**Hand-over note: low-profile line-following AGV cart**

The customer is an electronics workshop. Staff carry wave-soldering fixtures and totes by hand between stations, all day, on the same round. They want a small driverless cart that follows a magnetic strip and takes the load on its flat top. Other small workshops have asked for the same. Plan for 300 carts a year. It's a cheap product: price decides the order.

**Load and size**
- 50 kg, spread over the top. Its centre may sit up to 50 mm off the middle.
- The top takes the whole footprint of a 400 x 300 mm tote. Users will screw on their own load stops.
- At most 470 mm wide, 400 mm long and 135 mm high, over everything that sticks out.
- At most 10 kg empty, so that one person can lift it.

**Route**
- A closed loop of 30 mm wide magnetic strip, already laid, run in one direction. A cross-piece of strip marks each station.
- Indoors, dry, level, sealed floor, up to 3 mm out of flat under the cart. At least 15 mm of ground clearance.
- The lane is marked off and people stay out of it. Some sites will want an obstacle sensor later, so leave room for one.

**Running**
- At least 0.25 m/s with full load, down to the end of the charge.
- 4 hours on a charge, recharged overnight from a plug-in charger.

**Stopping and care**
- A stop button that works even if the software hangs. The loaded cart stands within 100 mm.
- After a stop or at power-up, it moves only when somebody starts it.
- One person can push a dead, loaded cart aside.
- The customer can change a motor with ordinary hand tools.

## Design

**What the brief means in newtons**

I allow 9 kg for the empty cart, so 59 kg rolls. With rolling resistance at 6 % of the weight, it takes 0.06 x 59 x 9.81 = 35 N to keep moving. Three cases size the parts: 50 kg set 50 mm off towards one drive wheel, a floor 3 mm out of flat, and a full stop with load.

**1. Four wheels, driven at the front**

Two drive wheels at the front steer by their difference in speed, and two castors follow.

- *A single rear castor* would always stand firm. But with the load 50 mm back and the castor swung forward it carries about 45 kg, against 40 kg for a 50 mm castor. The support also narrows to 82 mm each side of the deck's middle.
- *Drive wheels in the middle with castors at both ends* would hang over a hollow in the floor unless they were sprung.

The axle lies 117 mm ahead of the deck's middle, which leaves 4 mm between tyre and front panel. The track is 384 mm. The castors pivot at 159 mm each side and 107 mm behind the middle. Their 46 mm sweep clears the side skirt by 3.5 mm.

**2. A folded shell that is also the frame**

A 4 mm flat deck would weigh 0.42 x 0.335 x 31.4 = 4.4 kg before anything hangs from it. A 1.5 mm DC01 shell, 420 x 335 mm with 98 mm skirts, weighs about 3.3 kg, covers included. Held only at its skirts, though, that deck would sag about 0.066 x 0.0035 x 332⁴ / (210,000 x 1.5³) = 4 mm under 50 kg.

Two S235 members, 2.5 mm thick and 17 mm deep, therefore run from skirt to skirt. The longest free span of deck between them is 120 mm. The front one carries the drives, the rear one leads load to the castors.

Both are open sections on purpose. The shell then twists at an estimated 16 N per mm, so a floor 3 mm out of flat shifts 48 N on a drive wheel. If the floor test bears that out, no springs are needed.

The height adds up to 90 mm of tyre, 6.5 mm of air, 17 mm of beam and 1.5 mm of deck: 115 mm.

That leaves 20 mm for end stops. Each is a 1.5 mm strip, 360 mm long, welded to the outside of an end skirt. It stands 15 mm above the deck, 130 mm in all, and leaves the whole top free for the tote and the users' own stops.

**3. Drives with no wheel bearings of their own**

| Per drive wheel | Needed | Given |
|---|---|---|
| Steady torque | 35 N / 2 x 0.045 m = 0.79 N m | 1.5 N m rated, 3 N m peak |
| Load, centred | about 155 N | 280 N |
| Load 50 mm off, bad floor | 220 + 48 = about 270 N | 280 N |
| The same in a full stop (133 N, weight 0.2 m up) | 270 + 133 x 0.2 / 0.244 / 2 = about 325 N, briefly | 280 N, too little |
| Bracket foot at its first screws | 325 N x 34 mm / 147 mm³ = 75 MPa | S235 yields at 235 MPa |

A 42 mm planetary gear motor fits, with a 12 mm shaft in two ball bearings. The wheel's middle runs 19 mm from the motor's face, so the gearbox bearings carry it. They must take 325 N there, and a fifth more for the estimates in that sum: 390 N. So before release a gear motor with a stronger output has to replace the drawn one; it will cost more and may be heavier, but not longer, for the sensor's hanger passes 2 mm from the motor cans. Which one carries 390 N with the same face, shaft and length is still to be found, so the model doesn't have it yet. A worm gear motor would hold on a ramp, but nobody could push a dead cart.

The wheel is a bought 90 x 24 mm polyurethane one on a turned 6061-T6 hub. The motor sits on a 4 mm folded bracket. The skirt blocks a driver along the axle, so each drive is built on the bench and screwed to the beam from below, on two dowels.

**4. A stop without software**

The stop button and the charging jack's switch lie in the return of two relay coils. A press, a charger's plug or a broken lead drops the relays. Each then closes its motor over a 12 ohm, 50 W resistor, which uses the motor bracket as its heat sink.

I estimate 3 N m of braking per wheel, or 133 N in all. The torque falls with speed, so the cart stops in about 59 x 0.36² / 133 = 0.057 m.

The drop also clears a latch that only the start button can set. That button is flush and sits in the rear skirt, so the cart drives away from the hand.

**5. Reading the strip**

Eight Hall elements at 10 mm pitch span 70 mm, enough to see a 30 mm strip wander. They lie 37.5 mm ahead of the axle, so the cart runs forward only, which the loop allows. The motor cans end 56 mm each side of the centre line, and the sensor's hanger comes down between them. Hanger and case are aluminium and PETG, which don't disturb the field.

**6. Energy and wiring**

A bought 5S2P lithium-ion pack gives 18.5 V x 8 Ah = 148 Wh. At an estimated 30 W that is 4.9 hours, or 4 with a reserve. The pack hangs on the right and the control board on the left, between the drives and the castors.

- The motor rail peaks at 4.4 A, behind a 10 A fuse and a 16 A rocker switch.
- No two sockets on the control board are alike, so no plug works in the wrong one.
- The front panel's wires run as one loom through a clip under the beam. Motor leads are tied to the motor.
- No cable crosses a moving joint.

**Making 300 a year**

- Shell, members, brackets, strap and sensor hanger: laser-cut and folded. Press tools wouldn't pay at this number. Each needs plain bends and flat blanks.
- End stops: laser-cut from the shell's sheet, without a bend.
- Shell, members and end stops: welded, then powder-coated together. The holes for the buttons and the jack have 0.3 mm of room for the coat.
- Hub: turned, with its bore and wheel pilot in one chucking.
- Sensor case: printed, open side up.
- Control and sensor boards: FR4, with soldered parts.
- Battery pad: laser-cut from self-adhesive sponge.
- Bought: gear motors, wheels, castors, 40 mm spacers, resistors, battery, switches, voltmeter, jack, connectors, warning labels and fasteners.

**Assembly and service**

1. Press the nuts into the beam. Weld beam and stiffener into the shell and the end stops onto it, then coat.
2. Stick the warning labels on the deck. Fit the voltmeter, switches and jack from outside, and the cable clip.
3. Build each drive: bracket, dowels, resistor, gear motor, hub, wheel, cable tie. Raise it 6 mm behind its place to pass the panel parts, move it forward, push its dowels up into the beam, and screw it down.
4. Fit the sensor on its hanger.
5. Bolt the spacers to each castor, then screw it on through the deck.
6. Fit the control board and its plugs.
7. Fit pad, battery and strap, and plug in the battery last.

To change a motor, unplug it, undo four screws under the beam, then take off wheel, hub, the resistor's two screws and the motor's four. The spare comes with leads and resistor already soldered on.

**Check against the brief**

| Target | Verdict |
|---|---|
| 50 kg, up to 50 mm off the middle | Not met yet: a full stop on a bad floor briefly overloads a gearbox's bearings, by 325 N against 280 N. At rest, it tips lengthwise only from 132 mm ahead of the middle, or 105 mm behind it with the castors swung forward |
| 400 x 300 mm tote, load stops | Met: 420 x 335 mm, four pairs of 4.5 mm holes. The stops' feet reach under the tote. The left pair lies over the drive beam, where nuts are out of reach, so it needs tapping screws |
| 470 x 400 x 135 mm | Met: 420 x about 345 x 130 mm over switches and end stops |
| 10 kg | About 8.6 kg estimated, to be weighed |
| Ground clearance 15 mm | Met: 17 mm |
| Floor 3 mm out of flat | To be tested. I estimate up to 125 MPa at one spot of the side skirt, against a yield of 140. The cart crosses the same spots every round, so the skirt's fatigue life has to be worked out before release as well |
| 0.25 m/s | Met by calculation: about 0.36 m/s at 18.5 V, 0.28 at 15 V |
| 4 hours | To be tested |
| Overnight charge | Met with a 21 V, 2 A charger: 8 Ah takes 4 hours plus the taper |
| Strip and stations | To be tested |
| Software-free stop, start by hand only | Met by the circuit |
| Stop within 100 mm | To be tested: about 60 mm expected |
| Push a dead cart | About 110 N at 0.2 m/s, to be tested. With the motor plugs pulled it rolls free, but they can be reached only from below |
| Motor change with hand tools | Met, with a spare that is already wired |
| Room for an obstacle sensor | Met for space: two 25 x 21 mm windows in the panel, with 36 mm between it and the sensor's hanger. The control board has no socket for it yet and must get one |
| Low price | Not costed. Parts and work for 300 a year have to be priced before release, with the stronger gear motor |

**Trade-offs I accept, and one open hazard**

- The front edge bears only about 14 kg, and the rear edge 11 kg with the castors forward. Loads must be lifted on, not slid over an end. A skid or roller low enough to stop the tipping would use up the ground clearance. So the end stops keep loads from being slid over an end, and a label beside each one tells people to set them down in the middle. The sides have no stops. With the castors swung inward, a side edge bears only about 8.6 x 170 / 46 = 32 kg at its middle, and less towards the rear, so loads mustn't be slid on there either. The risk that stays: a load set down on an edge all the same tips the cart and can slide off onto somebody's feet. I don't accept that one: the sides need stops too, and the customer must say whether loads will always be set down in the middle. If not, the cart has to come with load stops that keep them off the edges.
- There is no holding brake, so the cart creeps on a ramp.
- The castors limit floor edges to about 2 mm with the load centred. Whether the route has higher ones is a question for the customer, still to be put.
- Empty, on a bad floor, a castor lifts before a drive wheel does.
- Screw heads stand up to 4.6 mm proud at the rear, so a flat tote sits about 1° nose-down.
- Without the optional sensor it detects nobody, so the lane must stay closed.
- The shell is open below, and dust gets in.

design.py (build123d, millimetres) builds the pieces and their assembly, and ends with product, the parts list, where each made piece names the folder of its shop programs. Its other words: bodies: what moves as one, the first standing still; joins: how the copies of a body hold; joints: a tree, each at 0 in the pose drawn; holds_by: the pair that keeps a setting, or hand, or load; flexible: thin and springy; rolls: how it runs on the floor; cables: drawn only; order: each copy with the way it comes from, and how far; show: about six seconds of the product at work; along: threaded on before the wire is fixed; carries: the load of its use; yearly: how many are made in a year; spec: the ratings, loads, sizes and flows of such a product; drives: what moves each axis; tools: tool points with their payload; tolerances: datums, sizes and fits that matter, by piece. Part 1 of 2:

FILE: design.py
"""Low magnetic-strip AGV cart: a folded steel shell on two driven wheels and two castors, for 50 kg."""

import math

from build123d import *


# ---------------------------------------------------------------- shell
WIDTH = 420
DEPTH = 335
SKIRT = 98
DECK = 115  # above the floor
SHEET = 1.5  # shell and strap; every bend's inner radius is the sheet's thickness
PLATE = 2  # sensor bracket
FOLD = 2 * SHEET  # outer radius of the deck's edges
SEAM = 0.2  # gap at the corners, which are welded over their whole height
UNDER = DECK - SHEET
CLEAR = {3: 3.4, 4: 4.5, 6: 6.6}  # clearance holes
CLINCH = {3: (4.2, 6.3, 1.5), 4: (5.4, 7.9, 2)}  # self-clinching nuts: hole, body, height

# Deck pattern
CASTOR_X, CASTOR_Y = 159, 107
CASTOR_HOLES = (34, 48)
SPARE_X, SPARE_D = 142, 3.5
BOARD_X, MIDDLE_Y = -58.5, 1.5  # board and strap lie on one line
BOARD_HOLES = (142, 92)
STRAP_X, STRAP_SPAN, STRAP_SPARE = 117.5, 147, 8
FLUSH_Y, FLUSH_HOLES, FLUSH_D, FLUSH_HEAD, FLUSH_L = 101.5, (36, 33), 3.2, 5.2, 6
STOP_X, STOP_Y, STOP_INSETS = 77.5, 64, (10, 24)  # pairs of holes for load stops

# End stops, so that no load is slid over an end, where 11 to 14 kg tips the cart
END_STOP, END_STOP_R, END_STOP_H = (360, 26), 6, 15  # strip on the outside of each end skirt; its height above the deck
LABEL, LABEL_Y = (120, 12, 0.2), 158  # warning beside each end stop, clear of the tote

# Panel: x, and the distance down from the deck
BUTTON_X, METER_X = -168, -114
JACK_DOWN, METER_DOWN, ROCKER_DOWN = 21, 50, 80.5
BUTTON_HOLE, JACK_HOLE = 16.3, 12.3  # with room for the powder coat
METER_CUT, ROCKER_CUT = (45.5, 26.5), (28, 11)
WINDOW, WINDOW_R, WINDOW_X, WINDOW_DOWN = (25, 21), 2.5, 22.5, 58
FLANK_D, FLANK_X, FLANK_DOWN = 8, 46.5, 55.5
SMALL_X, SMALL_DOWNS, SMALL_MIDDLE_DOWN = 45, (44, 81), 76
START_DOWN = METER_DOWN  # the start button is in the middle of the rear skirt, so the cart drives away from the hand

# ---------------------------------------------------------------- welded members
# Both run from skirt to skirt, and both are open sections: the shell twists with about 16 N a mm, and keeps four wheels on an uneven floor.
TRACK, WHEEL_D, TYRE_GAP = 384, 90, 4  # the left wheel runs between the button and the side skirt
# The axle lies as far forward as the skirt allows, and only the four wheels reach below the skirt.
# The payload's centre belongs over the wheelbase: 50 kg tips the cart from 132 before the deck's middle, and from 105 behind it if the castors are swung forward.
AXLE_Y, AXLE_Z = SHEET + TYRE_GAP + (WHEEL_D - DEPTH) / 2, WHEEL_D / 2
MEMBER_T, MEMBER_H, MEMBER_GAP, MEMBER_CORNER = 2.5, 17, 0.5, 3  # the corners clear the shell's bends
MEMBER_L = WIDTH - 2 * (SHEET + MEMBER_GAP)
BEAM_FRONT, BEAM_BACK, BEAM_LIP = -40, 66, 13  # from the axle; the front lip stops short of the deck
BEAM_Z = UNDER - MEMBER_H
BEAM_NOTCH, NOTCH_R = (248, 47), 6  # room for the jack and the sensor bracket: its width, and its end behind the axle
STIFFENER_Y, STIFFENER_FLANGE, SEAT_X, SEAT_Y = 69, 13, 130, 142  # its flange widens to a seat over each castor
CLIP_X, CLIP_Y, CLIP_D, CLIP_W, CLIP_T, CLIP_REACH, CLIP_TAB = -103, -100, 10, 10, 1.2, 13, 20

# ---------------------------------------------------------------- drive: z runs outward from the motor's face, y is up
# Gear motor, 51:1, with the face and the twin ball-bearing output of the GP 42 C class: 360 N at 12 mm from the face, 280 N in the wheel's plane.
# A wheel carries 155 N with the payload centred, and 270 N with all of it over the axle.
GEARBOX_D, GEARBOX_L, MOTOR_D, CAN_L = 42, 60, 36, 57
MOTOR_BOSS, MOTOR_BOSS_H, MOTOR_PCD, MOTOR_THREAD_L = 28, 2, 35, 8
SHAFT_D, SHAFT_PLAY, SHAFT_L, SHAFT_FLAT, FLAT_L, SHOULDER_D, SHOULDER_Z = 12, 0.02, 25, 11, 18, 15, 5
TAG_X, TAG_L, WIRE_D, BRAKE_WIRE_X = 12, 6, 2, 4
WIRE_Y, BRAKE_WIRE_Y = (math.sqrt(((MOTOR_D + WIRE_D) / 2) ** 2 - x ** 2) for x in (TAG_X, BRAKE_WIRE_X))  # where the leads lie on the can
TIE_W, TIE_T, TIE_HEAD, TIE_Z = 3.6, 1.2, (6.4, 4.6, 6.2), 10 - GEARBOX_L - CAN_L
BRACKET_T, BRACKET_W, BRACKET_FOOT, BRACKET_BORE, BRACKET_R = 4, 64, 47, MOTOR_BOSS + 0.3, 26
BRACKET_H = BEAM_Z - AXLE_Z
FOOT_SCREWS, FOOT_HALF = (15, 40), 26  # inward of the motor's face, and to each side
DOWEL_D, DOWEL_HOLE, DOWEL_L, DOWEL_IN = 4, 3.98, 8, sum(FOOT_SCREWS) / 2
FIT = 0.04  # play of a pilot
LEAD = 0.5  # lead-in chamfer
HUB_NOSE, FLANGE_D, FLANGE_Z, WEB_Z, HUB_END, HUB_PCD = 24, 40, 10, 20, 23.5, 30
SET_D, SET_L, SET_Z = 5, 12, (FLANGE_Z + WEB_Z) / 2
WHEEL_W, WHEEL_MID, WHEEL_BORE, RIM_D, RIM_BORE, WEB_T, TREAD_R = 24, 19, 20, 76, 68, 4, 3
MOTOR_X = TRACK / 2 - WHEEL_MID
# Brake resistor in an aluminium housing of the HS50 / RX24 size. It stands upright behind the gearbox, and the bracket is its heat sink.
BRAKE, BRAKE_HOLES, BRAKE_LUG = (14, 50, 15), (21.4, 39.7), (29, 10, 2.5)  # housing; holes; across the lugs, their length and thickness
BRAKE_OVERALL, BRAKE_EYE, BRAKE_M = 70, 32.5, 3  # over the tags; from the middle to a tag's eye; screws
BRAKE_X, BRAKE_Y, EAR, EAR_R = 41, 11, (32, 54), 4  # its place on the right bracket, and the ear under it

# ---------------------------------------------------------------- castor
SPACER_M, SPACER_L, SPACER_AF, SPACER_DEPTH = 6, 40, 10, 15
CASTOR_H, CASTOR_D, CASTOR_W, CASTOR_TRAIL = UNDER - MEMBER_T - SPACER_L, 50, 20, 20  # 71 high
CASTOR_PLATE, CASTOR_T, CASTOR_RACE, CASTOR_RACE_H, CASTOR_HUB, CASTOR_AXLE = (48, 62), 2, 38, 9.5, 25, 6

# ---------------------------------------------------------------- battery
PACK, PACK_Y = (120, 76, 46), 12  # 5S2P of 21700 cells
PAD, PAD_SQUEEZED = (100, 40, 8), 5.4  # soft sponge: squeezed by a third, it presses with about 100 N
STRAP_W, STRAP_END, STRAP_TAB, PACK_PLAY = 25, 7, 16, 0.7
STRAP_H = PAD_SQUEEZED + PACK[2] + SHEET

# ---------------------------------------------------------------- boards and sensor
PCB_T, PCB_HOLE, PCB_R = 1.6, 3.2, 2
BOARD = (150, 100)
STANDOFF_M, STANDOFF_L, STANDOFF_AF, STANDOFF_DEPTH = 3, 25, 5.5, 8
BOARD_Z = UNDER - STANDOFF_L
# Side-entry JST sockets: pitch, pin, hole, side margin, back and mouth from the pins, height, plug's reach
VH = (3.96, 1.14, 1.7, 1.95, 4, 14.9, 8.5, 6)
XH = (2.5, 0.64, 1.0, 2.45, 2.2, 9.2, 6.1, 3)
PH = (2, 0.5, 0.75, 1.95, 0.6, 6.25, 4.8, 3)
SERIES = {VH: ("VH", 10, 0.4), XH: ("XH", 3, 0.14), PH: ("PH", 2, 0.08)}  # name, amperes, grams a pole
SENSOR_Y, SENSOR_Z = -146.5, DECK - SKIRT
SENSOR_BOARD, SENSOR_HOLES = (88, 26), (78, 6)
HALL_COUNT, HALL_PITCH, HALL_Y = 8, 10, -8
CASE, CASE_WALL, CASE_BOSS, CASE_BOSS_H, CASE_SCREWS, PILOT_D = (108, 31, 17.5), 2, 7, 8, 99, 2.3
CASE_TOP = SENSOR_Z + CASE[2]
HANGER_W, HANGER_Y, HANGER_BACK, HANGER_FLARE = 64, -130, -77, (45, 95)
# Each socket on its board: series, poles, the middle of its pins, and the turn that points its mouth off the edge.
# No two on a board are alike, and the outermost poles are always wired, so that no plug works in another's socket.
VH_Y, XH_Y = VH[5] - BOARD[1] / 2, XH[5] - BOARD[1] / 2
SOCKETS = {
    "battery": (VH, 2, (VH[5] - BOARD[0] / 2, 14), -90),
    "rocker": (VH, 3, (36, VH_Y), 0),
    "right motor": (VH, 4, (-22, VH_Y), 0),
    "left motor": (VH, 5, (12, VH_Y), 0),
    "meter": (XH, 2, (60, XH_Y), 0),
    "jack": (XH, 3, (49, XH_Y), 0),
    "button": (XH, 4, (BOARD[0] / 2 - XH[5], -24), 90),
    "start": (PH, 2, (-52, BOARD[1] / 2 - PH[5]), 180),
    "sensor": (XH, 6, (-56, XH_Y), 0),
    "bar": (XH, 6, (0, SENSOR_BOARD[1] / 2 - XH[5]), 180),
}
BOARD_SOCKETS = [name for name in SOCKETS if name != "bar"]

# ---------------------------------------------------------------- panel parts: z runs out of the panel
BUTTON_BEZEL, BUTTON_BEZEL_H, BUTTON_CAP, BUTTON_H, BUTTON_TRAVEL, BUTTON_L = 18.5, 3, 13.5, 6, 2.5, 15
START_HEAD, START_HEAD_H, START_CAP, START_RAISE, START_TRAVEL = 18, 2, 12, 0.3, 2.5  # flush, so that a box or a shoe doesn't work it
START_BARREL, START_THREAD_L, START_L, START_TAG_L = 16, 15, 26, 7
START_NUT, START_NUT_H, START_PANEL = 18, 3, 2  # across flats, height, and the panel's thickness as drawn
START_TAGS = [(-4, 0), (0, 0), (4, 0)]  # common, normally open, normally closed
JACK_PIN = 2.45  # centre pin
JACK_MOUTH = 6.3  # opening for the plug
JACK_FLANGE = 13.8  # flange diameter
JACK_FLANGE_H = 2  # flange height
JACK_NECK = 12  # major diameter of the neck's thread
JACK_FLATS = 11  # across the neck's two flats
JACK_LEN = 14  # neck length behind the panel's front
JACK_DEEP = 10  # depth that the plug enters
JACK_PANEL = 2  # panel thickness as drawn
JACK_NUT = 14  # nut, across flats
JACK_NUT_H = 4.3  # nut height
JACK_TAGS = [[0, 0], [0, -4], [0, 4]]  # solder tags, as [x, y]: centre pin, sleeve, switch
JACK_TAG = [2.2, 0.4, 4.5]  # tag: width, thickness, length
JACK_LEAF = [2.2, 0.3, 8.5]  # sleeve spring, at the bottom of the mouth
METER, METER_H, METER_L, METER_FACE = (48, 29), 2, 19, (38, 19)
DIGIT, DIGIT_PITCH, STROKE, SLANT = (8.5, 15), 12.5, 1.6, 10  # 0.56 inch seven-segment display
ROCKER, ROCKER_H, ROCKER_L, ROCKER_KEY, ROCKER_TILT = (31, 14), 2, 17, (22, 8.6), 12
PIN_L, PIN_HALF = 5, 4  # solder tags
TAGS, METER_TAGS = [(-PIN_HALF, 0), (PIN_HALF, 0)], [(15, PIN_HALF), (15, -PIN_HALF)]

CENTRED = (Align.CENTER, Align.CENTER, Align.MIN)
HANGING = (Align.CENTER, Align.CENTER, Align.MAX)
SIDES = (-1, 1)


def grid(size, x=0, y=0):
    return [(x + i * size[0] / 2, y + j * size[1] / 2) for i in SIDES for j in SIDES]


def ring(pcd, start=45):
    return [(pcd / 2 * math.cos(math.radians(start + 90 * k)), pcd / 2 * math.sin(math.radians(start + 90 * k))) for k in range(4)]


def brake_screws(side):
    """The resistor's two lugs lie on a diagonal, which is the same on both drives."""
    return [(side * BRAKE_X - s * BRAKE_HOLES[0] / 2, BRAKE_Y + s * BRAKE_HOLES[1] / 2) for s in SIDES]


def poles(series, count):
    return [(k - (count - 1) / 2) * series[0] for k in range(count)]


def socket_place(name):
    _, _, at, turn = SOCKETS[name]
    return Location((*at, PCB_T), (0, 0, turn))


def socket_pins(name):
    series, count, _, _ = SOCKETS[name]
    return [tuple((socket_place(name) * Pos(x, 0)).position)[:2] for x in poles(series, count)]


CASTOR_SCREWS = [p for s in SIDES for p in grid(CASTOR_HOLES, s * CASTOR_X, CASTOR_Y)]
BOARD_SCREWS = grid(BOARD_HOLES, BOARD_X, MIDDLE_Y)
STRAP_SCREWS = [(STRAP_X + s * STRAP_SPAN / 2, MIDDLE_Y) for s in SIDES]
FLUSH_SCREWS = grid(FLUSH_HOLES, 0, -FLUSH_Y)
SPARE_HOLES = grid((2 * SPARE_X, 2 * CASTOR_Y))
STOP_HOLES = [p for s in SIDES for d in STOP_INSETS for p in ((s * (WIDTH / 2 - d), s * STOP_Y), (s * STOP_X, s * (d - DEPTH / 2)))]
DECK_HOLES = [
    (CLEAR[6], CASTOR_SCREWS),
    (CLEAR[3], BOARD_SCREWS),
    (CLEAR[4], STRAP_SCREWS + [(x - STRAP_SPARE, y) for x, y in STRAP_SCREWS] + STOP_HOLES),
    (FLUSH_D, FLUSH_SCREWS + grid(FLUSH_HOLES, 0, FLUSH_Y)),
    (SPARE_D, SPARE_HOLES),
]
PANEL_HOLES = [
    (BUTTON_HOLE, [(s * BUTTON_X, -METER_DOWN) for s in SIDES]),
    (JACK_HOLE, [(METER_X, -JACK_DOWN)]),
    (FLANK_D, [(s * FLANK_X, -FLANK_DOWN) for s in SIDES]),
    (SPARE_D, [(s * SMALL_X, -d) for s in SIDES for d in SMALL_DOWNS] + [(0, -SMALL_MIDDLE_DOWN)]),
]
PANEL_WINDOWS = [
    (METER_CUT, 0.3, [(METER_X, -METER_DOWN)]),
    (ROCKER_CUT, 0.3, [(METER_X, -ROCKER_DOWN)]),
    (WINDOW, WINDOW_R, [(s * WINDOW_X, -WINDOW_DOWN) for s in SIDES]),
]
FOOT_HOLES = [(s * FOOT_HALF, -d) for s in SIDES for d in FOOT_SCREWS]  # x and z of the drive
BEAM_NUTS = [(s * (MOTOR_X + z), x) for s in SIDES for x, z in FOOT_HOLES] + [(CLIP_X + CLIP_REACH, CLIP_Y - AXLE_Y)]
SENSOR_SCREWS = [(s * SENSOR_HOLES[0] / 2, SENSOR_HOLES[1]) for s in SIDES]
LID_SCREWS = [(s * CASE_SCREWS / 2, 0) for s in SIDES]


def folded(corners, t):
    """Section of a bent sheet, by the corners of its middle line."""
    with BuildSketch() as section:
        with BuildLine():
            FilletPolyline(*corners, radius=1.5 * t)
        trace(line_width=t)
    return section.sketch


def channel(w, h, t):
    """Section of a channel that is open upward, its back on y = 0."""
    x = (w - t) / 2
    return folded([(-x, h), (-x, t / 2), (x, t / 2), (x, h)], t)


# ================================================================ made pieces
def corner_lip():
    """The end skirts' bends run out in a slant over the top corners; the weld fills what is left."""
    with BuildSketch(Plane.YZ) as bend:
        Circle(FOLD)
        Circle(FOLD - SHEET, mode=Mode.SUBTRACT)
        Rectangle(FOLD, FOLD, align=Align.MIN, mode=Mode.INTERSECT)
    face = bend.sketch.face()
    return Solid.extrude(face, (FOLD, 0, 0)) & Solid.extrude_linear_with_rotation(face, (0, 0, 0), (FOLD, 0, 0), -90)


def make_shell():
    """Origin: the middle of the deck's top. The corners are lapped as folded, without the ground weld that rounds them"""
    lip = Pos(WIDTH / 2 - FOLD, DEPTH / 2 - FOLD, -FOLD) * corner_lip()
    with BuildPart() as shell:
        for plane, across, along in ((Plane.XZ, WIDTH, DEPTH - 2 * SEAM), (Plane.YZ, DEPTH, WIDTH)):
            extrude(plane * Rot(0, 0, 180) * channel(across, SKIRT, SHEET), amount=along / 2 - FOLD, both=True)
        with Locations(*[(0, s * (DEPTH - SHEET) / 2, -FOLD) for s in SIDES]):  # the end skirts cover the edges of the sides
            Box(WIDTH, SHEET, SKIRT - FOLD, align=HANGING)
        with Locations(*[(s * (WIDTH - SHEET) / 2, 0, -FOLD) for s in SIDES]):
            Box(SHEET, DEPTH - 2 * (SHEET + SEAM), SKIRT - FOLD, align=HANGING)
        with PolarLocations(0, 2):
            add([lip, lip.mirror(Plane.YZ)])
        with BuildSketch():
            for d, points in DECK_HOLES:
                with Locations(*points):
                    Circle(d / 2)
        extrude(amount=-SHEET, mode=Mode.SUBTRACT)
        with Locations(*FLUSH_SCREWS):
            CounterSinkHole(FLUSH_D / 2, FLUSH_HEAD / 2, SHEET, 90)
        with BuildSketch(Plane.XZ.offset(DEPTH / 2)):
            for d, points in PANEL_HOLES:
                with Locations(*points):
                    Circle(d / 2)
            for size, r, points in PANEL_WINDOWS:
                with Locations(*points):
                    RectangleRounded(*size, r)
        extrude(amount=-SHEET, mode=Mode.SUBTRACT)
        with Locations(Location((0, DEPTH / 2, -START_DOWN), (-90, 0, 0))):  # start button
            Hole(BUTTON_HOLE / 2, SHEET)
    return shell.part


def beam_holes():
    """The notch, with a tab left for the cable clip; holes for clinch nuts, and a hole and a slot for each drive's dowels."""
    span, (tab_x, tab_y) = BEAM_BACK - BEAM_FRONT, BEAM_NUTS[-1]
    with BuildSketch() as holes:
        with Locations((0, BEAM_NOTCH[1])):
            Rectangle(BEAM_NOTCH[0], span + MEMBER_H, align=(Align.CENTER, Align.MAX))
        with Locations((tab_x, tab_y - CLIP_TAB / 2)):
            Rectangle(CLIP_TAB, span, align=(Align.CENTER, Align.MIN), mode=Mode.SUBTRACT)
        fillet(holes.vertices(), NOTCH_R)
        with Locations(*BEAM_NUTS):
            Circle(CLINCH[4][0] / 2)
        for s in SIDES:
            with Locations((s * (MOTOR_X - DOWEL_IN), -FOOT_HALF)):
                Circle(DOWEL_D / 2 + 0.1)
            with Locations((s * (MOTOR_X - DOWEL_IN), FOOT_HALF)):
                SlotCenterToCenter(1, DOWEL_D + 0.2, rotation=90)
    return holes.sketch


def make_drive_beam():
    """Channel under the deck that carries both drives"""
    t = MEMBER_T
    front, back = BEAM_FRONT + t / 2, BEAM_BACK - t / 2
    with BuildPart() as beam:
        extrude(Plane.YZ * folded([(front, BEAM_LIP), (front, t / 2), (back, t / 2), (back, MEMBER_H)], t), amount=MEMBER_L / 2, both=True)
        chamfer(beam.edges().filter_by(Axis.Y).group_by(Axis.Z)[-1], MEMBER_CORNER)
        extrude(beam_holes(), amount=MEMBER_H, mode=Mode.SUBTRACT)
    return beam.part


def stiffener_flange(start):
    """What lies against the deck, from y = start: a strip, and a seat with the deck's holes over each castor."""
    with BuildSketch() as flange:
        with Locations((0, start)):
            Rectangle(MEMBER_L - 2 * MEMBER_CORNER, SEAT_Y - start, align=(Align.CENTER, Align.MIN))
        with Locations((0, STIFFENER_Y + STIFFENER_FLANGE)):
            Rectangle(2 * SEAT_X, DEPTH, align=(Align.CENTER, Align.MIN), mode=Mode.SUBTRACT)
        fillet(flange.vertices().filter_by(lambda v: v.Y > start + 1), NOTCH_R)
        with Locations(*CASTOR_SCREWS):
            Circle(CLEAR[6] / 2, mode=Mode.SUBTRACT)
        with Locations(*[(x, y) for x, y in SPARE_HOLES if y > 0]):  # pins through these place it for welding
            Circle(SPARE_D / 2, mode=Mode.SUBTRACT)
    return flange.sketch


def make_deck_stiffener():
    """Angle that leads the deck's load to the castors. Origin: the middle of the deck's underside."""
    t = MEMBER_T
    leg = STIFFENER_Y + t / 2
    with BuildPart() as stiffener:
        extrude(Plane.YZ * folded([(leg, -MEMBER_H), (leg, -t / 2), (SEAT_Y, -t / 2)], t), amount=MEMBER_L / 2, both=True)
        extrude(stiffener_flange(STIFFENER_Y), amount=-MEMBER_H, mode=Mode.INTERSECT)
        with Locations((0, leg, -MEMBER_H)):  # below the bend, the leg reaches on to the skirts
            Box(MEMBER_L, t, MEMBER_H - 3 * t, align=CENTRED)
    return stiffener.part


def make_end_stop():
    """A flat strip from the shell's sheet. Its back lies on the end skirt, and its top stands above the deck."""
    with BuildPart() as stop:
        with BuildSketch(Plane.XZ):
            RectangleRounded(*END_STOP, END_STOP_R)
        extrude(amount=SHEET)
    return stop.part


def bracket_web(top):
    """The right bracket's outline up to y = top, with the ear for the brake resistor, and the bore for the gearbox's boss."""
    with BuildSketch() as web:
        Circle(BRACKET_R)
        Rectangle(BRACKET_W, BRACKET_R / 2, align=(Align.CENTER, Align.MIN))
        with Locations((BRAKE_X, BRAKE_Y)):
            RectangleRounded(*EAR, EAR_R)
        make_hull()
        Rectangle(BRACKET_W, top, align=(Align.CENTER, Align.MIN))
        Circle(BRACKET_BORE / 2, mode=Mode.SUBTRACT)
    return web.sketch


def bracket_body():
    """What both brackets share, as the right one has it."""
    t = BRACKET_T
    knee, top = BRACKET_H - 2 * t, BRACKET_H - t / 2
    with BuildPart() as bracket:
        extrude(bracket_web(knee), amount=t)
        extrude(Plane.ZY * folded([(t / 2, knee - t), (t / 2, top), (-BRACKET_FOOT, top)], t), amount=BRACKET_W / 2, both=True)
        with Locations(*ring(MOTOR_PCD)):
            Hole(CLEAR[4] / 2, t)
        with BuildSketch(Plane.XZ.offset(-BRACKET_H)):
            with Locations(*FOOT_HOLES):
                Circle(CLEAR[4] / 2)
            with Locations(*[(s * FOOT_HALF, -DOWEL_IN) for s in SIDES]):
                Circle(DOWEL_HOLE / 2)
        extrude(amount=t, mode=Mode.SUBTRACT)
    return bracket.part


def make_right_motor_bracket():
    body = bracket_body()
    with BuildPart() as bracket:
        add(body)
        with Locations(*brake_screws(1)):  # M3
            Hole(BRAKE_M / 2, BRACKET_T)
    return bracket.part


def make_left_motor_bracket():
    body = bracket_body()
    with BuildPart() as bracket:
        add(body)
        mirror(about=Plane.YZ, mode=Mode.REPLACE)
        with Locations(*brake_screws(-1)):  # M3
            Hole(BRAKE_M / 2, BRACKET_T)
    return bracket.part


def make_hub():
    """It stops on the shaft's shoulder; its pilot centres the wheel."""
    steps = [(HUB_NOSE, SHOULDER_Z, FLANGE_Z), (FLANGE_D, FLANGE_Z, WEB_Z), (WHEEL_BORE - FIT, WEB_Z, HUB_END)]
    with BuildPart() as hub:
        for d, start, end in steps:
            with Locations((0, 0, start)):
                Cylinder(d / 2, end - start, align=CENTRED)
        Hole(SHAFT_D / 2, HUB_END)
        rims = hub.edges().group_by(Axis.Z)
        chamfer(rims[0] + rims[-1], LEAD)
        with Locations(*ring(HUB_PCD)):  # M4
            Hole(2, HUB_END)
        with Locations((0, 0, SET_Z)), PolarLocations(FLANGE_D / 2, 2, 0, 180):  # M5 set screws, one on the shaft's flat
            Cylinder(SET_D / 2, FLANGE_D, rotation=(0, 90, 0), mode=Mode.SUBTRACT)
    return hub.part


def make_battery_strap():
    """A hat that hangs from two deck screws, with a tab before and behind the pack. Origin: under the deck, between the screws."""
    x, low, foot = PACK[0] / 2 + PACK_PLAY + SHEET / 2, SHEET / 2 - STRAP_H, STRAP_SPAN / 2 + STRAP_END
    hat = [(-foot, -SHEET / 2), (-x, -SHEET / 2), (-x, low), (x, low), (x, -SHEET / 2), (foot, -SHEET / 2)]
    with BuildPart() as strap:
        extrude(Plane.XZ * folded(hat, SHEET), amount=STRAP_W / 2, both=True)
        tabs = channel(PACK[1] + 2 * (PACK_PLAY + SHEET), STRAP_TAB, SHEET)
        extrude(Plane.YZ * Pos(PACK_Y - MIDDLE_Y, -STRAP_H) * tabs, amount=STRAP_W / 2, both=True)
        with GridLocations(STRAP_SPAN, 0, 2, 1):
            Hole(CLINCH[4][0] / 2, SHEET)
    return strap.part


def make_battery_pad():
    with BuildPart() as pad:
        with BuildSketch():
            RectangleRounded(*PAD[:2], 5)
        extrude(amount=PAD[2])
    return pad.part


def make_sensor_bracket():
    """A Z under the four flush screws; its wide foot is the sensor's lid. Origin: the cart's."""
    top, leg, low, tip = UNDER - PLATE / 2, HANGER_Y + PLATE / 2, CASE_TOP + PLATE / 2, SENSOR_Y - CASE[1] / 2
    half = [(CASE[0] / 2, 0), (CASE[0] / 2, HANGER_FLARE[0]), (HANGER_W / 2, HANGER_FLARE[1]), (HANGER_W / 2, DECK)]
    with BuildPart() as bracket:
        extrude(Plane.YZ * folded([(HANGER_BACK, top), (leg, top), (leg, low), (tip, low)], PLATE), amount=CASE[0] / 2, both=True)
        with BuildSketch(Plane.XZ):
            Polygon(*half, *[(-x, z) for x, z in half[::-1]], align=None)
        extrude(amount=DEPTH / 2, mode=Mode.INTERSECT)
        with Locations(*[(x, y, UNDER) for x, y in FLUSH_SCREWS]):
            Hole(CLINCH[3][0] / 2, PLATE)
        with Locations(*[(x, SENSOR_Y, CASE_TOP) for x, _ in LID_SCREWS]):
            Hole(CLEAR[3] / 2, PLATE)
    return bracket.part


def make_sensor_case():
    with BuildPart() as case:
        with BuildSketch():
            RectangleRounded(*CASE[:2], 3)
        extrude(amount=CASE[2])
        chamfer(case.edges().group_by(Axis.Z)[0], LEAD)
        with BuildSketch(Plane.XY.offset(CASE_WALL)):
            RectangleRounded(SENSOR_BOARD[0] + 1, SENSOR_BOARD[1] + 1, PCB_R)
        extrude(amount=CASE[2], mode=Mode.SUBTRACT)
        with Locations(*[(x, y, CASE_WALL) for x, y in SENSOR_SCREWS]):
            Cylinder(CASE_BOSS / 2, CASE_BOSS_H - CASE_WALL, align=CENTRED)
        with Locations(*[(x, y, CASE_BOSS_H) for x, y in SENSOR_SCREWS]):
            Hole(PILOT_D / 2, CASE_BOSS_H - 1)
        with Locations(*[(x, y, CASE[2]) for x, y in LID_SCREWS]):
            Hole(PILOT_D / 2, 9)
        with Locations((0, CASE[1] / 2, CASE_BOSS_H + PCB_T)):  # way for the plug
            Box(20, 3 * CASE_WALL, CASE[2], align=CENTRED, mode=Mode.SUBTRACT)
    return case.part


def bare_board(size, screws, sockets):
    with BuildSketch() as outline:
        RectangleRounded(*size, PCB_R)
        with Locations(*screws):
            Circle(PCB_HOLE / 2, mode=Mode.SUBTRACT)
        for name in sockets:
            with Locations(*socket_pins(name)):
                Circle(SOCKETS[name][0][2] / 2, mode=Mode.SUBTRACT)
    return outline.sketch


def make_control_board():
    outline = bare_board(BOARD, grid(BOARD_HOLES), BOARD_SOCKETS)
    with BuildPart() as board:
        extrude(outline, amount=PCB_T)
    return board.part


def make_sensor_board():
    outline = bare_board(SENSOR_BOARD, SENSOR_SCREWS, ["bar"])
    with BuildPart() as board:
        extrude(outline, amount=PCB_T)
    return board.part


# ================================================================ bought units
def make_gearbox():
    with BuildPart() as box:
        Cylinder(GEARBOX_D / 2, GEARBOX_L, align=HANGING)
        chamfer(box.edges().filter_by(GeomType.CIRCLE), 0.4)
        Cylinder(MOTOR_BOSS / 2, MOTOR_BOSS_H, align=CENTRED)
        with Locations(*ring(MOTOR_PCD)):
            Hole(2, MOTOR_THREAD_L)
        Hole(SHOULDER_D / 2 + 0.1, MOTOR_THREAD_L)
    return box.part


def make_motor():
    end = -GEARBOX_L - CAN_L
    with BuildPart() as motor:
        with Locations((0, 0, end)):
            Cylinder(MOTOR_D / 2 - 0.1, CAN_L, align=CENTRED)
            fillet(motor.edges().group_by(Axis.Z)[0], 1)
            Cylinder(6, 2, align=HANGING)  # rear bearing
            with GridLocations(2 * TAG_X, 0, 2, 1):
                Box(0.5, 3.2, TAG_L, align=HANGING)
    return motor.part


def make_motor_shaft():
    with BuildPart() as shaft:
        Cylinder((SHAFT_D - SHAFT_PLAY) / 2, SHAFT_L, align=CENTRED)
        chamfer(shaft.edges().group_by(Axis.Z)[-1], LEAD)
        with Locations((0, 0, SHOULDER_Z)):
            Cylinder(SHOULDER_D / 2, SHOULDER_Z + MOTOR_THREAD_L, align=HANGING)
        with Locations((SHAFT_FLAT, 0, SHAFT_L)):
            Box(SHAFT_D, SHAFT_D, FLAT_L, align=HANGING, mode=Mode.SUBTRACT)
    return shaft.part


def make_wheel_centre():
    with BuildPart() as centre:
        with Locations((0, 0, WHEEL_MID)):
            Cylinder(RIM_D / 2, WHEEL_W)
            Hole(RIM_BORE / 2)
        with Locations((0, 0, WEB_Z)):
            Cylinder(RIM_BORE / 2, WEB_T, align=CENTRED)
            Hole(WHEEL_BORE / 2)
        with Locations(*ring(HUB_PCD)):
            Hole(CLEAR[4] / 2)
    return centre.part


def make_tread():
    with BuildPart() as tread:
        with Locations((0, 0, WHEEL_MID)):
            Cylinder(WHEEL_D / 2, WHEEL_W)
            fillet(tread.edges().filter_by(GeomType.CIRCLE), TREAD_R)
            Hole(RIM_D / 2)
    return tread.part


def make_brake_resistor():
    """Its base lies on z = 0, with a lug on each side and a solder tag at each end."""
    (w, long, high), (across, lug, t) = BRAKE, BRAKE_LUG
    with BuildPart() as resistor:
        with BuildSketch(Plane.XZ):
            Rectangle(w, high, align=(Align.CENTER, Align.MIN))
            with Locations((0, high)), GridLocations(2.5, 0, 5, 1):  # cooling ribs
                Rectangle(1.2, 3, mode=Mode.SUBTRACT)
        extrude(amount=long / 2, both=True)
        with BuildSketch(), PolarLocations(0, 2):
            with Locations((0, long / 2)):
                Rectangle(across / 2, lug, align=(Align.MIN, Align.MAX))
            with Locations((BRAKE_HOLES[0] / 2, BRAKE_HOLES[1] / 2)):
                Circle(1.6, mode=Mode.SUBTRACT)
        extrude(amount=t)
        with Locations((0, 0, high / 2)):
            Cylinder(4.5, long + 3, rotation=(90, 0, 0))  # moulded ends
            Box(3.5, BRAKE_OVERALL, 1)
            with GridLocations(0, 2 * BRAKE_EYE, 1, 2):
                Hole(1.1, 1)
    return resistor.part


CROWN = -CASTOR_T - CASTOR_RACE_H
CASTOR_AXIS = Location((0, CASTOR_TRAIL, CASTOR_D / 2 - CASTOR_H), (0, 90, 0))


def make_castor_plate():
    """Of a light 50 mm castor with the deck's hole pattern; the balls are left out"""
    with BuildPart() as plate:
        with BuildSketch():
            RectangleRounded(*CASTOR_PLATE, 6)
            with Locations(*grid(CASTOR_HOLES)):
                Circle(CLEAR[6] / 2, mode=Mode.SUBTRACT)
        extrude(amount=-CASTOR_T)
        with Locations((0, 0, -CASTOR_T)):
            Cone(CASTOR_RACE / 2 - 1.5, CASTOR_RACE / 2 - 5, CASTOR_RACE_H / 2 - 0.1, align=HANGING)  # upper ball race
            Cylinder(4, CASTOR_RACE_H + CASTOR_T + 0.2, align=HANGING)  # king pin
        with Locations((0, 0, CROWN - CASTOR_T - 0.2)):
            Cone(4, 6, 2, align=HANGING)
    return plate.part


def make_castor_fork():
    axle = tuple(CASTOR_AXIS.position)[1:]
    with BuildPart() as fork:
        legs = Plane.XZ * Pos(0, CROWN) * Rot(0, 0, 180) * channel(CASTOR_HUB + 2 * CASTOR_T, CASTOR_H, CASTOR_T)
        extrude(legs, amount=CASTOR_D, both=True)
        with BuildSketch(Plane.YZ):
            with Locations(axle):
                Circle(8)
            with Locations((0, CROWN - 3)):
                Rectangle(CASTOR_RACE - 6, 6)
            make_hull()
        extrude(amount=CASTOR_D, both=True, mode=Mode.INTERSECT)
        with Locations((0, 0, CROWN)):
            Cone(CASTOR_RACE / 2, CASTOR_RACE / 2 - 1.5, CASTOR_RACE_H / 2, align=CENTRED)  # lower ball race
            Hole(4.1, CASTOR_RACE_H)
        with Locations(CASTOR_AXIS):
            Cylinder(CASTOR_AXLE / 2, CASTOR_HUB + 2 * CASTOR_T)
        for s in SIDES:  # axle bolt's head and nut
            with BuildSketch(Plane((s * (CASTOR_HUB / 2 + CASTOR_T), *axle), z_dir=(s, 0, 0))):
                RegularPolygon(5, 6, major_radius=False)
            extrude(amount=4)
    return fork.part


def make_castor_wheel():
    with BuildPart() as wheel:
        with Locations(CASTOR_AXIS):
            Cylinder(CASTOR_D / 2, CASTOR_W)
            fillet(wheel.edges().filter_by(GeomType.CIRCLE), 3)
            with Locations(*[(0, 0, s * CASTOR_W / 2) for s in SIDES]):
                Cylinder(17, 10, mode=Mode.SUBTRACT)
            Cylinder(7.5, CASTOR_HUB - 0.4)
            Hole(CASTOR_AXLE / 2 + 0.1)
    return wheel.part


def make_battery():
    with BuildPart() as pack:
        Box(*PACK, align=HANGING)
        fillet(pack.edges(), 4)
    return pack.part


def make_warning_label():
    with BuildPart() as label:
        Box(*LABEL, align=CENTRED)
    return label.part


def barbs(width, height):
    """Sprung tabs on both ends of a body that snaps into the panel."""
    with BuildPart() as tabs:
        with BuildSketch(Plane.XZ):
            Polygon((width / 2 - 1, -SHEET), (width / 2 - 1, -8), (width / 2, -8), (width / 2 + 0.7, -SHEET), align=None)
            mirror(about=Plane.YZ)
        extrude(amount=height / 2, both=True)
    return tabs.part


def make_meter_display():
    """The light guides of three seven-segment digits, on their carrier."""
    w, h, lean = DIGIT[0] - STROKE, (DIGIT[1] - STROKE) / 2, math.tan(math.radians(SLANT))
    with BuildPart() as display:
        with Locations((0, 0, -1)):
            Box(*METER_FACE, 1, align=HANGING)
        with BuildSketch(), GridLocations(DIGIT_PITCH, 0, 3, 1):
            with Locations(*[(lean * y, y) for y in (-h, 0, h)]):
                SlotOverall(w - 1, STROKE)
            with Locations(*[(x + lean * y, y) for x, y in grid((w, h))]):
                SlotOverall(h - 1, STROKE, rotation=90 - SLANT)
            with Locations((DIGIT[0] / 2 + 1.2 - lean * h, -h)):
                Circle(STROKE / 2)
        extrude(amount=-1)
    return display.part


def make_meter_case():
    tabs, display = barbs(METER_CUT[0] - 0.3, 8), make_meter_display()
    with BuildPart() as case:
        Box(*METER, METER_H, align=CENTRED)
        chamfer(case.edges().group_by(Axis.Z)[-1], 0.6)
        Box(METER_CUT[0] - 0.3, METER_CUT[1] - 0.3, METER_L, align=HANGING)
        add(tabs)
        with BuildSketch(Plane.XY.offset(METER_H)):  # the bezel slopes in to the display
            Rectangle(METER_FACE[0] + 6, METER_FACE[1] + 6)
        with BuildSketch():
            Rectangle(*METER_FACE)
        loft(mode=Mode.SUBTRACT)
        add(display, mode=Mode.SUBTRACT)
        with Locations(*[(x, y, -METER_L) for x, y in METER_TAGS]):
            Box(0.5, 2, PIN_L, align=HANGING)
    return case.part


def make_rocker_housing():
    tabs = barbs(ROCKER_CUT[0] - 0.3, 6)
    with BuildPart() as housing:
        Box(*ROCKER, ROCKER_H, align=CENTRED)
        chamfer(housing.edges().group_by(Axis.Z)[-1], 0.5)
        Box(ROCKER_CUT[0] - 0.3, ROCKER_CUT[1] - 0.3, ROCKER_L, align=HANGING)
        add(tabs)
        Box(ROCKER_KEY[0] + 1, ROCKER_KEY[1] + 0.4, 16, mode=Mode.SUBTRACT)
        Cylinder(1.1, ROCKER_CUT[1], rotation=(90, 0, 0), mode=Mode.SUBTRACT)
        with Locations(*[(x, y, -ROCKER_L) for x, y in TAGS]):
            Box(0.8, 4.8, PIN_L, align=HANGING)
    return housing.part


def make_rocker():
    """A hollow-faced key, drawn level about its pivot."""
    r = ROCKER_KEY[0] / 2
    with BuildPart() as rocker:
        with BuildSketch(Plane.XZ):
            Circle(r)
            Rectangle(2 * r, 14, mode=Mode.INTERSECT)
            with Locations((0, 29)):
                Circle(24.5, mode=Mode.SUBTRACT)
            with Locations((0, -3)):
                Rectangle(2 * r, r, align=(Align.CENTER, Align.MAX), mode=Mode.SUBTRACT)
        extrude(amount=ROCKER_KEY[1] / 2, both=True)
        Cylinder(1, ROCKER_CUT[1] - 0.5, rotation=(90, 0, 0))
    return rocker.part


def make_button_body():
    with BuildPart() as body:
        Cylinder(BUTTON_BEZEL / 2, BUTTON_BEZEL_H, align=CENTRED)
        fillet(body.edges().group_by(Axis.Z)[-1], 1.8)
        Cylinder(8, BUTTON_L, align=HANGING)  # M16 x 1
        with Locations((0, 0, BUTTON_BEZEL_H)):
            Hole(BUTTON_CAP / 2 + 0.1, BUTTON_BEZEL_H + BUTTON_TRAVEL)
        with Locations(*[(x, y, -BUTTON_L) for x, y in TAGS]):
            Box(0.5, 2.8, PIN_L, align=HANGING)
    return body.part


def make_button_cap():
    with BuildPart() as cap:
        Cylinder(BUTTON_CAP / 2, BUTTON_H, align=CENTRED)
        fillet(cap.edges().group_by(Axis.Z)[-1], 1.2)
    return cap.part


def make_start_body():
    with BuildPart() as body:
        Cylinder(START_HEAD / 2, START_HEAD_H, align=CENTRED)
        chamfer(body.edges().group_by(Axis.Z)[-1], 0.8)
        Cylinder(START_BARREL / 2, START_THREAD_L, align=HANGING)  # M16 x 1
        Cylinder(START_BARREL / 2 - 1, START_L, align=HANGING)  # switch block
        with Locations((0, 0, START_HEAD_H)):
            Hole(START_CAP / 2 + 0.1, 2 * START_TRAVEL + 0.1)
        with Locations(*[(x, y, -START_L) for x, y in START_TAGS]):
            Box(0.5, 2.8, START_TAG_L, align=HANGING)
    return body.part


def make_start_cap():
    with BuildPart() as cap:
        with Locations((0, 0, START_HEAD_H + START_RAISE)):
            Cylinder(START_CAP / 2, START_TRAVEL + START_RAISE, align=HANGING)
        fillet(cap.edges().group_by(Axis.Z)[-1], 0.25)
    return cap.part


def make_start_nut():
    with BuildPart() as nut:
        with BuildSketch(Plane.XY.offset(-START_PANEL)):
            RegularPolygon(START_NUT / 2, 6, major_radius=False)
            Circle(START_BARREL / 2 + 0.04, mode=Mode.SUBTRACT)
        extrude(amount=-START_NUT_H)
    return nut.part


def make_jack_body():
    with BuildPart() as body:
        Cylinder(JACK_NECK / 2, JACK_LEN, align=(Align.CENTER, Align.CENTER, Align.MAX))
        Box(JACK_NECK, JACK_FLATS, 2 * JACK_LEN, mode=Mode.INTERSECT)  # two flats keep it from turning
        Cylinder(JACK_FLANGE / 2, JACK_FLANGE_H, align=(Align.CENTER, Align.CENTER, Align.MIN))
        chamfer(body.edges().group_by(Axis.Z)[-1], 0.5)
        with Locations((0, 0, JACK_FLANGE_H)):
            Cylinder(JACK_MOUTH / 2, JACK_DEEP, align=(Align.CENTER, Align.CENTER, Align.MAX), mode=Mode.SUBTRACT)
    return body.part


def make_jack_metal():
    wide, thick, long = JACK_TAG
    with BuildPart() as metal:
        with Locations((0, 0, JACK_FLANGE_H - JACK_DEEP)):
            Cylinder(JACK_PIN / 2, JACK_DEEP - 1, align=(Align.CENTER, Align.CENTER, Align.MIN))
        fillet(metal.edges().group_by(Axis.Z)[-1], 0.3 * JACK_PIN)
        with Locations((0, JACK_LEAF[1] - JACK_MOUTH / 2, JACK_FLANGE_H - JACK_DEEP)):
            Box(*JACK_LEAF, align=(Align.CENTER, Align.MIN, Align.MIN))
        for x, y in JACK_TAGS:
            with Locations((x, y, -JACK_LEN - long / 2)):
                Box(wide, thick, long)
            with Locations(Location((x, y, -JACK_LEN - 0.65 * long), (90, 0, 0))):
                Cylinder(0.28 * wide, 2, mode=Mode.SUBTRACT)  # wire eye
    return metal.part


def make_jack_nut():
    with BuildPart() as nut:
        with BuildSketch(Plane.XY.offset(-JACK_PANEL)):
            RegularPolygon(JACK_NUT / 2, 6, major_radius=False, rotation=30)
            Circle(JACK_NECK / 2 + 0.02, mode=Mode.SUBTRACT)
        extrude(amount=-JACK_NUT_H)
    return nut.part


def make_socket(name):
    """Side-entry header; its mouth looks along -y, and a slot in its roof keys the plug."""
    series, count, _, _ = SOCKETS[name]
    pitch, pin, _, margin, back, mouth, high, _ = series
    w = (count - 1) * pitch + 2 * margin
    with BuildPart() as socket:
        with Locations((0, -back)):
            Box(w, mouth - back, high, align=(Align.CENTER, Align.MAX, Align.MIN))
        with Locations((0, -back - 2, 0.7)):
            Box(w - 1.4, mouth, high - 1.4, align=(Align.CENTER, Align.MAX, Align.MIN), mode=Mode.SUBTRACT)
            Box(1.6, mouth, high, align=(Align.CENTER, Align.MAX, Align.MIN), mode=Mode.SUBTRACT)
        with Locations(*[(x, 0, high / 2) for x in poles(series, count)]):
            Box(pin, pin, high / 2 + PCB_T + 1.5, align=HANGING)
            with Locations((0, pin / 2)):
                Box(pin, back + pin, pin, align=(Align.CENTER, Align.MAX, Align.MIN))
    return socket.part


def make_plug(name):
    series, count, _, _ = SOCKETS[name]
    pitch, pin, _, margin, back, mouth, high, reach = series
    w, long = (count - 1) * pitch + 2 * margin, mouth + reach - back - 2
    with BuildPart() as plug:
        with Locations((0, -back - 2, 0.75)):
            Box(w - 1.5, long, high - 1.5, align=(Align.CENTER, Align.MAX, Align.MIN))
            Box(1.5, long, high, align=(Align.CENTER, Align.MAX, Align.MIN))  # key and latch
    return plug.part


def make_cable_clip():
    r, b = (CLIP_D + CLIP_T) / 2, 1 + CLIP_T / 2
    middle, upper, end = r + CLIP_T / 2, 1.5 * CLIP_T + 0.2, CLIP_REACH + 5
    fall = math.degrees(math.asin((middle - upper - b) / (r + b)))
    knee = (r + b) * math.cos(math.radians(fall))
    with BuildPart() as clip:
        with BuildLine(Plane.XZ) as path:
            Line((end, CLIP_T / 2), (0, CLIP_T / 2))
            CenterArc((0, middle), r, -90, -270 - fall)
            CenterArc((knee, upper + b), b, 180 - fall, 90 + fall)
            Line((knee, upper), (end, upper))
        with BuildSketch(Plane((end, 0, CLIP_T / 2), (0, 1, 0), (-1, 0, 0))):
            Rectangle(CLIP_W, CLIP_T)
        sweep(path=path.line)
        with Locations((CLIP_REACH, 0)):
            Hole(2.2)
    return clip.part


def make_cable_tie():
    """Drawn tight round the motor's can, its two leads and the brake resistor's, to relieve their tags"""
    with BuildSketch() as bundle:
        Circle(MOTOR_D / 2 - 0.1)
        with Locations(*[(s * x, y) for s in SIDES for x, y in ((TAG_X, WIRE_Y), (BRAKE_WIRE_X, BRAKE_WIRE_Y))]):
            Circle(WIRE_D / 2)
        make_hull()
    with BuildPart() as tie:
        with BuildSketch():
            add(offset(bundle.sketch, TIE_T, mode=Mode.PRIVATE))
            add(bundle.sketch, mode=Mode.SUBTRACT)
        extrude(amount=TIE_W / 2, both=True)
        with Locations((0, BRAKE_WIRE_Y + (WIRE_D + TIE_T) / 2)):
            Box(*TIE_HEAD, align=(Align.CENTER, Align.MIN, Align.CENTER))
    return tie.part


# ================================================================ fasteners
def cross_recess(top, w):
    with BuildPart() as recess:
        with Locations((0, 0, top)):
            Cone(w / 8, w / 2, w / 2, align=HANGING)
        with BuildSketch(Plane.XY.offset(top)):
            Rectangle(w, w / 5)
            Rectangle(w / 5, w)
        extrude(amount=-w, mode=Mode.INTERSECT)
    return recess.part


def make_pan_screw(d, length, head, high):
    recess = cross_recess(high, 0.56 * head)
    with BuildPart() as screw:
        Cylinder(head / 2, high, align=CENTRED)
        fillet(screw.edges().group_by(Axis.Z)[-1], 0.8 * high)
        Cylinder(d / 2, length, align=HANGING)
        add(recess, mode=Mode.SUBTRACT)
    return screw.part


def make_flush_screw():
    recess = cross_recess(0, 3)
    with BuildPart() as screw:
        Cone(1.5, FLUSH_HEAD / 2, FLUSH_HEAD / 2 - 1.5, align=HANGING)
        Cylinder(1.5, FLUSH_L, align=HANGING)
        add(recess, mode=Mode.SUBTRACT)
    return screw.part


def make_cap_screw(d, length, head):
    with BuildPart() as screw:
        Cylinder(head / 2, d, align=CENTRED)
        chamfer(screw.edges().group_by(Axis.Z)[-1], d / 10)
        Cylinder(d / 2, length, align=HANGING)
        with BuildSketch(Plane.XY.offset(d)):
            RegularPolygon((d + 2) / 4, 6, major_radius=False)
        extrude(amount=-0.55 * d, mode=Mode.SUBTRACT)
    return screw.part


def make_hex_bolt(d, length, af, high):
    with BuildPart() as bolt:
        with BuildSketch():
            RegularPolygon(af / 2, 6, major_radius=False)
        extrude(amount=high)
        Cylinder(d / 2, length, align=HANGING)
    return bolt.part


def make_set_screw():
    with BuildPart() as screw:
        Cylinder(SET_D / 2, SET_L, align=HANGING)
        chamfer(screw.edges().group_by(Axis.Z)[0], 0.6)
        with BuildSketch():
            RegularPolygon(SET_D / 4, 6, major_radius=False)
        extrude(amount=-4, mode=Mode.SUBTRACT)
    return screw.part


def make_standoff(d, length, af, depth):
    with BuildPart() as standoff:
        Cylinder(0.59 * af, length, align=CENTRED)
        chamfer(standoff.edges().filter_by(GeomType.CIRCLE), 0.08 * af)  # turned ends, which cut the hexagon's corners
        with BuildSketch():
            RegularPolygon(af / 2, 6, major_radius=False, rotation=30)
        extrude(amount=length, mode=Mode.INTERSECT)
        with Locations((0, 0, 0), (0, 0, length - depth)):
            Cylinder(d / 2, depth, align=CENTRED, mode=Mode.SUBTRACT)  # threads, at their major diameter
    return standoff.part


def make_button_nut():
    with BuildPart() as nut:
        with BuildSketch():
            RegularPolygon(19 / 2, 6, major_radius=False)
            Circle(8, mode=Mode.SUBTRACT)  # M16 x 1
        extrude(amount=3)
    return nut.part


def make_clinch_nut(d):
    hole, body, high = CLINCH[d]
    with BuildPart() as nut:
        Cylinder(body / 2, high, align=CENTRED)
        Cylinder(hole / 2, 0.9, align=HANGING)
        Hole(d / 2)
    return nut.part


def make_dowel():
    with BuildPart() as dowel:
        Cylinder(DOWEL_D / 2, DOWEL_L, align=CENTRED)
        chamfer(dowel.edges().filter_by(GeomType.CIRCLE), 0.4)
    return dowel.part


# ================================================================ places
FLIP = Rot(180, 0, 0)
DRIVES = [Plane((s * MOTOR_X, AXLE_Y, AXLE_Z), (0, s, 0), (s, 0, 0)).location for s in SIDES]  # left, right
MOTORS = [at * Rot(0, 0, -90 * s) for s, at in zip(SIDES, DRIVES)]  # tags one above the other, clear of the sensor bracket; y runs to the rear
BRAKES = [at * Pos(s * BRAKE_X, BRAKE_Y) * Rot(0, 180, 0) for s, at in zip(SIDES, DRIVES)]
CASTORS = [Pos(s * CASTOR_X, CASTOR_Y, CASTOR_H) for s in SIDES]
BUTTON_AT, JACK_AT, METER_AT, ROCKER_AT = (
    Location((x, -DEPTH / 2, DECK - down), (90, 0, 0))
    for x, down in ((BUTTON_X, METER_DOWN), (METER_X, JACK_DOWN), (METER_X, METER_DOWN), (METER_X, ROCKER_DOWN)))
BUTTON_AT *= Rot(0, 0, 90)  # its tags one above the other, away from the tyre
START_AT = Location((0, DEPTH / 2, DECK - START_DOWN), (-90, 0, 0))
BOARD_AT = Location((BOARD_X, MIDDLE_Y, BOARD_Z), (0, 180, 0))  # parts hang downward
BAR_AT = Pos(0, SENSOR_Y, SENSOR_Z + CASE_BOSS_H)
CLIP_AT = Pos(CLIP_X, CLIP_Y, BEAM_Z) * FLIP
PACK_TOP = UNDER - PAD_SQUEEZED
SOCKET_AT = {name: (BAR_AT if name == "bar" else BOARD_AT) * socket_place(name) for name in SOCKETS}

if __name__ == "__main__":
    dowel, set_screw, hex_m6 = make_dowel(), make_set_screw(), make_hex_bolt(6, 12, 10, 4)
    spacer, standoff = make_standoff(SPACER_M, SPACER_L, SPACER_AF, SPACER_DEPTH), make_standoff(STANDOFF_M, STANDOFF_L, STANDOFF_AF, STANDOFF_DEPTH)
    pan_m6, pan_m4, pan_m3 = make_pan_screw(6, 12, 12, 4.6), make_pan_screw(4, 8, 8, 3.1), make_pan_screw(3, 8, 5.6, 2.4)
    cap_m4, clinch_m3, clinch_m4 = make_cap_screw(4, 10, 7), make_clinch_nut(3), make_clinch_nut(4)
    assembly = Compound(children=[
        Pos(0, 0, DECK) * make_shell(),  # Shell-1
        Pos(0, AXLE_Y, BEAM_Z) * make_drive_beam(),  # Drive beam-1
        Pos(0, 0, UNDER) * make_deck_stiffener(),  # Deck stiffener-1
        *[Rot(0, 0, turn) * Pos(0, -DEPTH / 2, DECK + END_STOP_H - END_STOP[1] / 2) * make_end_stop() for turn in (0, 180)],  # End stop
        *[Rot(0, 0, turn) * Pos(0, -LABEL_Y, DECK) * make_warning_label() for turn in (0, 180)],  # Warning label
        *[Pos(x, AXLE_Y + y, BEAM_Z + MEMBER_T) * clinch_m4 for x, y in BEAM_NUTS],  # Beam nut
        DRIVES[0] * make_left_motor_bracket(),  # Left motor bracket-1
        DRIVES[1] * make_right_motor_bracket(),  # Right motor bracket-1

        *[at * Pos(s * FOOT_HALF, BRACKET_H - BRACKET_T, -DOWEL_IN) * Rot(-90, 0, 0) * dowel for at in DRIVES for s in SIDES],  # Dowel
        *[at * Pos(x, BRACKET_H - BRACKET_T, z) * Rot(90, 0, 0) * cap_m4 for at in DRIVES for x, z in FOOT_HOLES],  # Bracket screw, thread lock
        *[at * make_gearbox() for at in DRIVES],  # Gearbox
        *[at * make_motor() for at in MOTORS],  # Motor
        *[at * make_motor_shaft() for at in DRIVES],  # Motor shaft
        *[at * Pos(0, 0, TIE_Z) * make_cable_tie() for at in MOTORS],  # Cable tie
        *[at * Pos(x, y, BRACKET_T) * cap_m4 for at in DRIVES for x, y in ring(MOTOR_PCD)],  # Motor screw, thread lock
        *[at * make_hub() for at in DRIVES],  # Hub
        *[at * Rot(0, 0, turn) * Pos(tip + SET_L, 0, SET_Z) * Rot(0, 90, 0) * set_screw
          for at in DRIVES for turn, tip in ((0, SHAFT_FLAT - SHAFT_D / 2), (90, (SHAFT_D - SHAFT_PLAY) / 2))],  # Set screw, thread lock
        *[at * make_wheel_centre() for at in DRIVES],  # Wheel centre
        *[at * make_tread() for at in DRIVES],  # Tread
        *[at * Pos(x, y, WEB_Z + WEB_T) * cap_m4 for at in DRIVES for x, y in ring(HUB_PCD)],  # Wheel screw, thread lock
        *[at * make_brake_resistor() for at in BRAKES],  # Brake resistor
        *[at * Pos(x, y, -BRAKE_LUG[2]) * FLIP * make_pan_screw(BRAKE_M, 6, 5.6, 2.4)
          for s, at in zip(SIDES, DRIVES) for x, y in brake_screws(s)],  # Resistor screw, thread lock
        *[at * make_castor_plate() for at in CASTORS],  # Castor plate
        *[at * make_castor_fork() for at in CASTORS],  # Castor fork
        *[at * make_castor_wheel() for at in CASTORS],  # Castor wheel
        *[Pos(x, y, CASTOR_H) * spacer for x, y in CASTOR_SCREWS],  # Castor spacer
        *[Pos(x, y, DECK) * pan_m6 for x, y in CASTOR_SCREWS],  # Castor screw, thread lock
        *[Pos(x, y, CASTOR_H - CASTOR_T) * FLIP * hex_m6 for x, y in CASTOR_SCREWS],  # Castor bolt, thread lock
        Pos(STRAP_X, PACK_Y, UNDER - PAD[2]) * make_battery_pad(),  # Battery pad-1
        Pos(STRAP_X, PACK_Y, PACK_TOP) * make_battery(),  # Battery-1
        Pos(STRAP_X, MIDDLE_Y, UNDER) * make_battery_strap(),  # Battery strap-1
        *[Pos(x, y, UNDER - SHEET) * FLIP * clinch_m4 for x, y in STRAP_SCREWS],  # Strap nut
        *[Pos(x, y, DECK) * pan_m4 for x, y in STRAP_SCREWS],  # Strap screw, thread lock
        *[Pos(x, y, BOARD_Z) * standoff for x, y in BOARD_SCREWS],  # Standoff
        *[Pos(x, y, DECK) * pan_m3 for x, y in BOARD_SCREWS],  # Standoff screw, thread lock
        BOARD_AT * make_control_board(),  # Control board-1
        *[Pos(x, y, BOARD_Z - PCB_T) * FLIP * pan_m3 for x, y in BOARD_SCREWS],  # Board screw, thread lock
        SOCKET_AT["battery"] * make_socket("battery"),  # Battery socket-1
        SOCKET_AT["battery"] * make_plug("battery"),  # Battery plug-1
        SOCKET_AT["rocker"] * make_socket("rocker"),  # Rocker socket-1
        SOCKET_AT["rocker"] * make_plug("rocker"),  # Rocker plug-1
        SOCKET_AT["right motor"] * make_socket("right motor"),  # Right motor socket-1
        SOCKET_AT["right motor"] * make_plug("right motor"),  # Right motor plug-1
        SOCKET_AT["left motor"] * make_socket("left motor"),  # Left motor socket-1
        SOCKET_AT["left motor"] * make_plug("left motor"),  # Left motor plug-1
        SOCKET_AT["meter"] * make_socket("meter"),  # Meter socket-1
        SOCKET_AT["meter"] * make_plug("meter"),  # Meter plug-1
        SOCKET_AT["jack"] * make_socket("jack"),  # Jack socket-1
        SOCKET_AT["jack"] * make_plug("jack"),  # Jack plug-1
        SOCKET_AT["button"] * make_socket("button"),  # Button socket-1
        SOCKET_AT["button"] * make_plug("button"),  # Button plug-1
        SOCKET_AT["start"] * make_socket("start"),  # Start socket-1
        SOCKET_AT["start"] * make_plug("start"),  # Start plug-1
        *[SOCKET_AT[name] * make_socket("sensor") for name in ("sensor", "bar")],  # Sensor socket
        *[SOCKET_AT[name] * make_plug("sensor") for name in ("sensor", "bar")],  # Sensor plug
        CLIP_AT * make_cable_clip(),  # Cable clip-1
        CLIP_AT * Pos(CLIP_REACH, 0, 2 * CLIP_T + 0.2) * pan_m4,  # Clip screw, thread lock-1
        Pos(0, 0, 0) * make_sensor_bracket(),  # Sensor bracket-1
        *[Pos(x, y, UNDER - PLATE) * FLIP * clinch_m3 for x, y in FLUSH_SCREWS],  # Sensor nut
        *[Pos(x, y, DECK) * make_flush_screw() for x, y in FLUSH_SCREWS],  # Flush screw, thread lock
        Pos(0, SENSOR_Y, SENSOR_Z) * make_sensor_case(),  # Sensor case-1
        BAR_AT * make_sensor_board(),  # Sensor board-1
        *[BAR_AT * Pos(x, y, PCB_T) * make_pan_screw(2.9, 8, 5.5, 2.4) for x, y in SENSOR_SCREWS],  # Sensor board screw
        *[Pos(x, SENSOR_Y, CASE_TOP + PLATE) * make_pan_screw(2.9, 9.5, 5.5, 2.4) for x, _ in LID_SCREWS],  # Case screw
        METER_AT * make_meter_case(),  # Voltmeter-1
        METER_AT * make_meter_display(),  # Voltmeter display-1
        ROCKER_AT * make_rocker_housing(),  # Power switch-1
        ROCKER_AT * Rot(0, -ROCKER_TILT, 0) * make_rocker(),  # Power rocker-1
        BUTTON_AT * make_button_body(),  # Stop button-1
        BUTTON_AT * make_button_cap(),  # Stop button cap-1
        BUTTON_AT * Pos(0, 0, -SHEET) * FLIP * make_button_nut(),  # Button nut-1
        START_AT * make_start_body(),  # Start button-1
        START_AT * make_start_cap(),  # Start button cap-1
        START_AT * Pos(0, 0, START_PANEL - SHEET) * make_start_nut(),  # Start button nut-1
        JACK_AT * make_jack_body(),  # Charging jack-1
        JACK_AT * make_jack_metal(),  # Jack contacts-1
        JACK_AT * Pos(0, 0, JACK_PANEL - SHEET) * make_jack_nut(),  # Jack nut-1
    ])
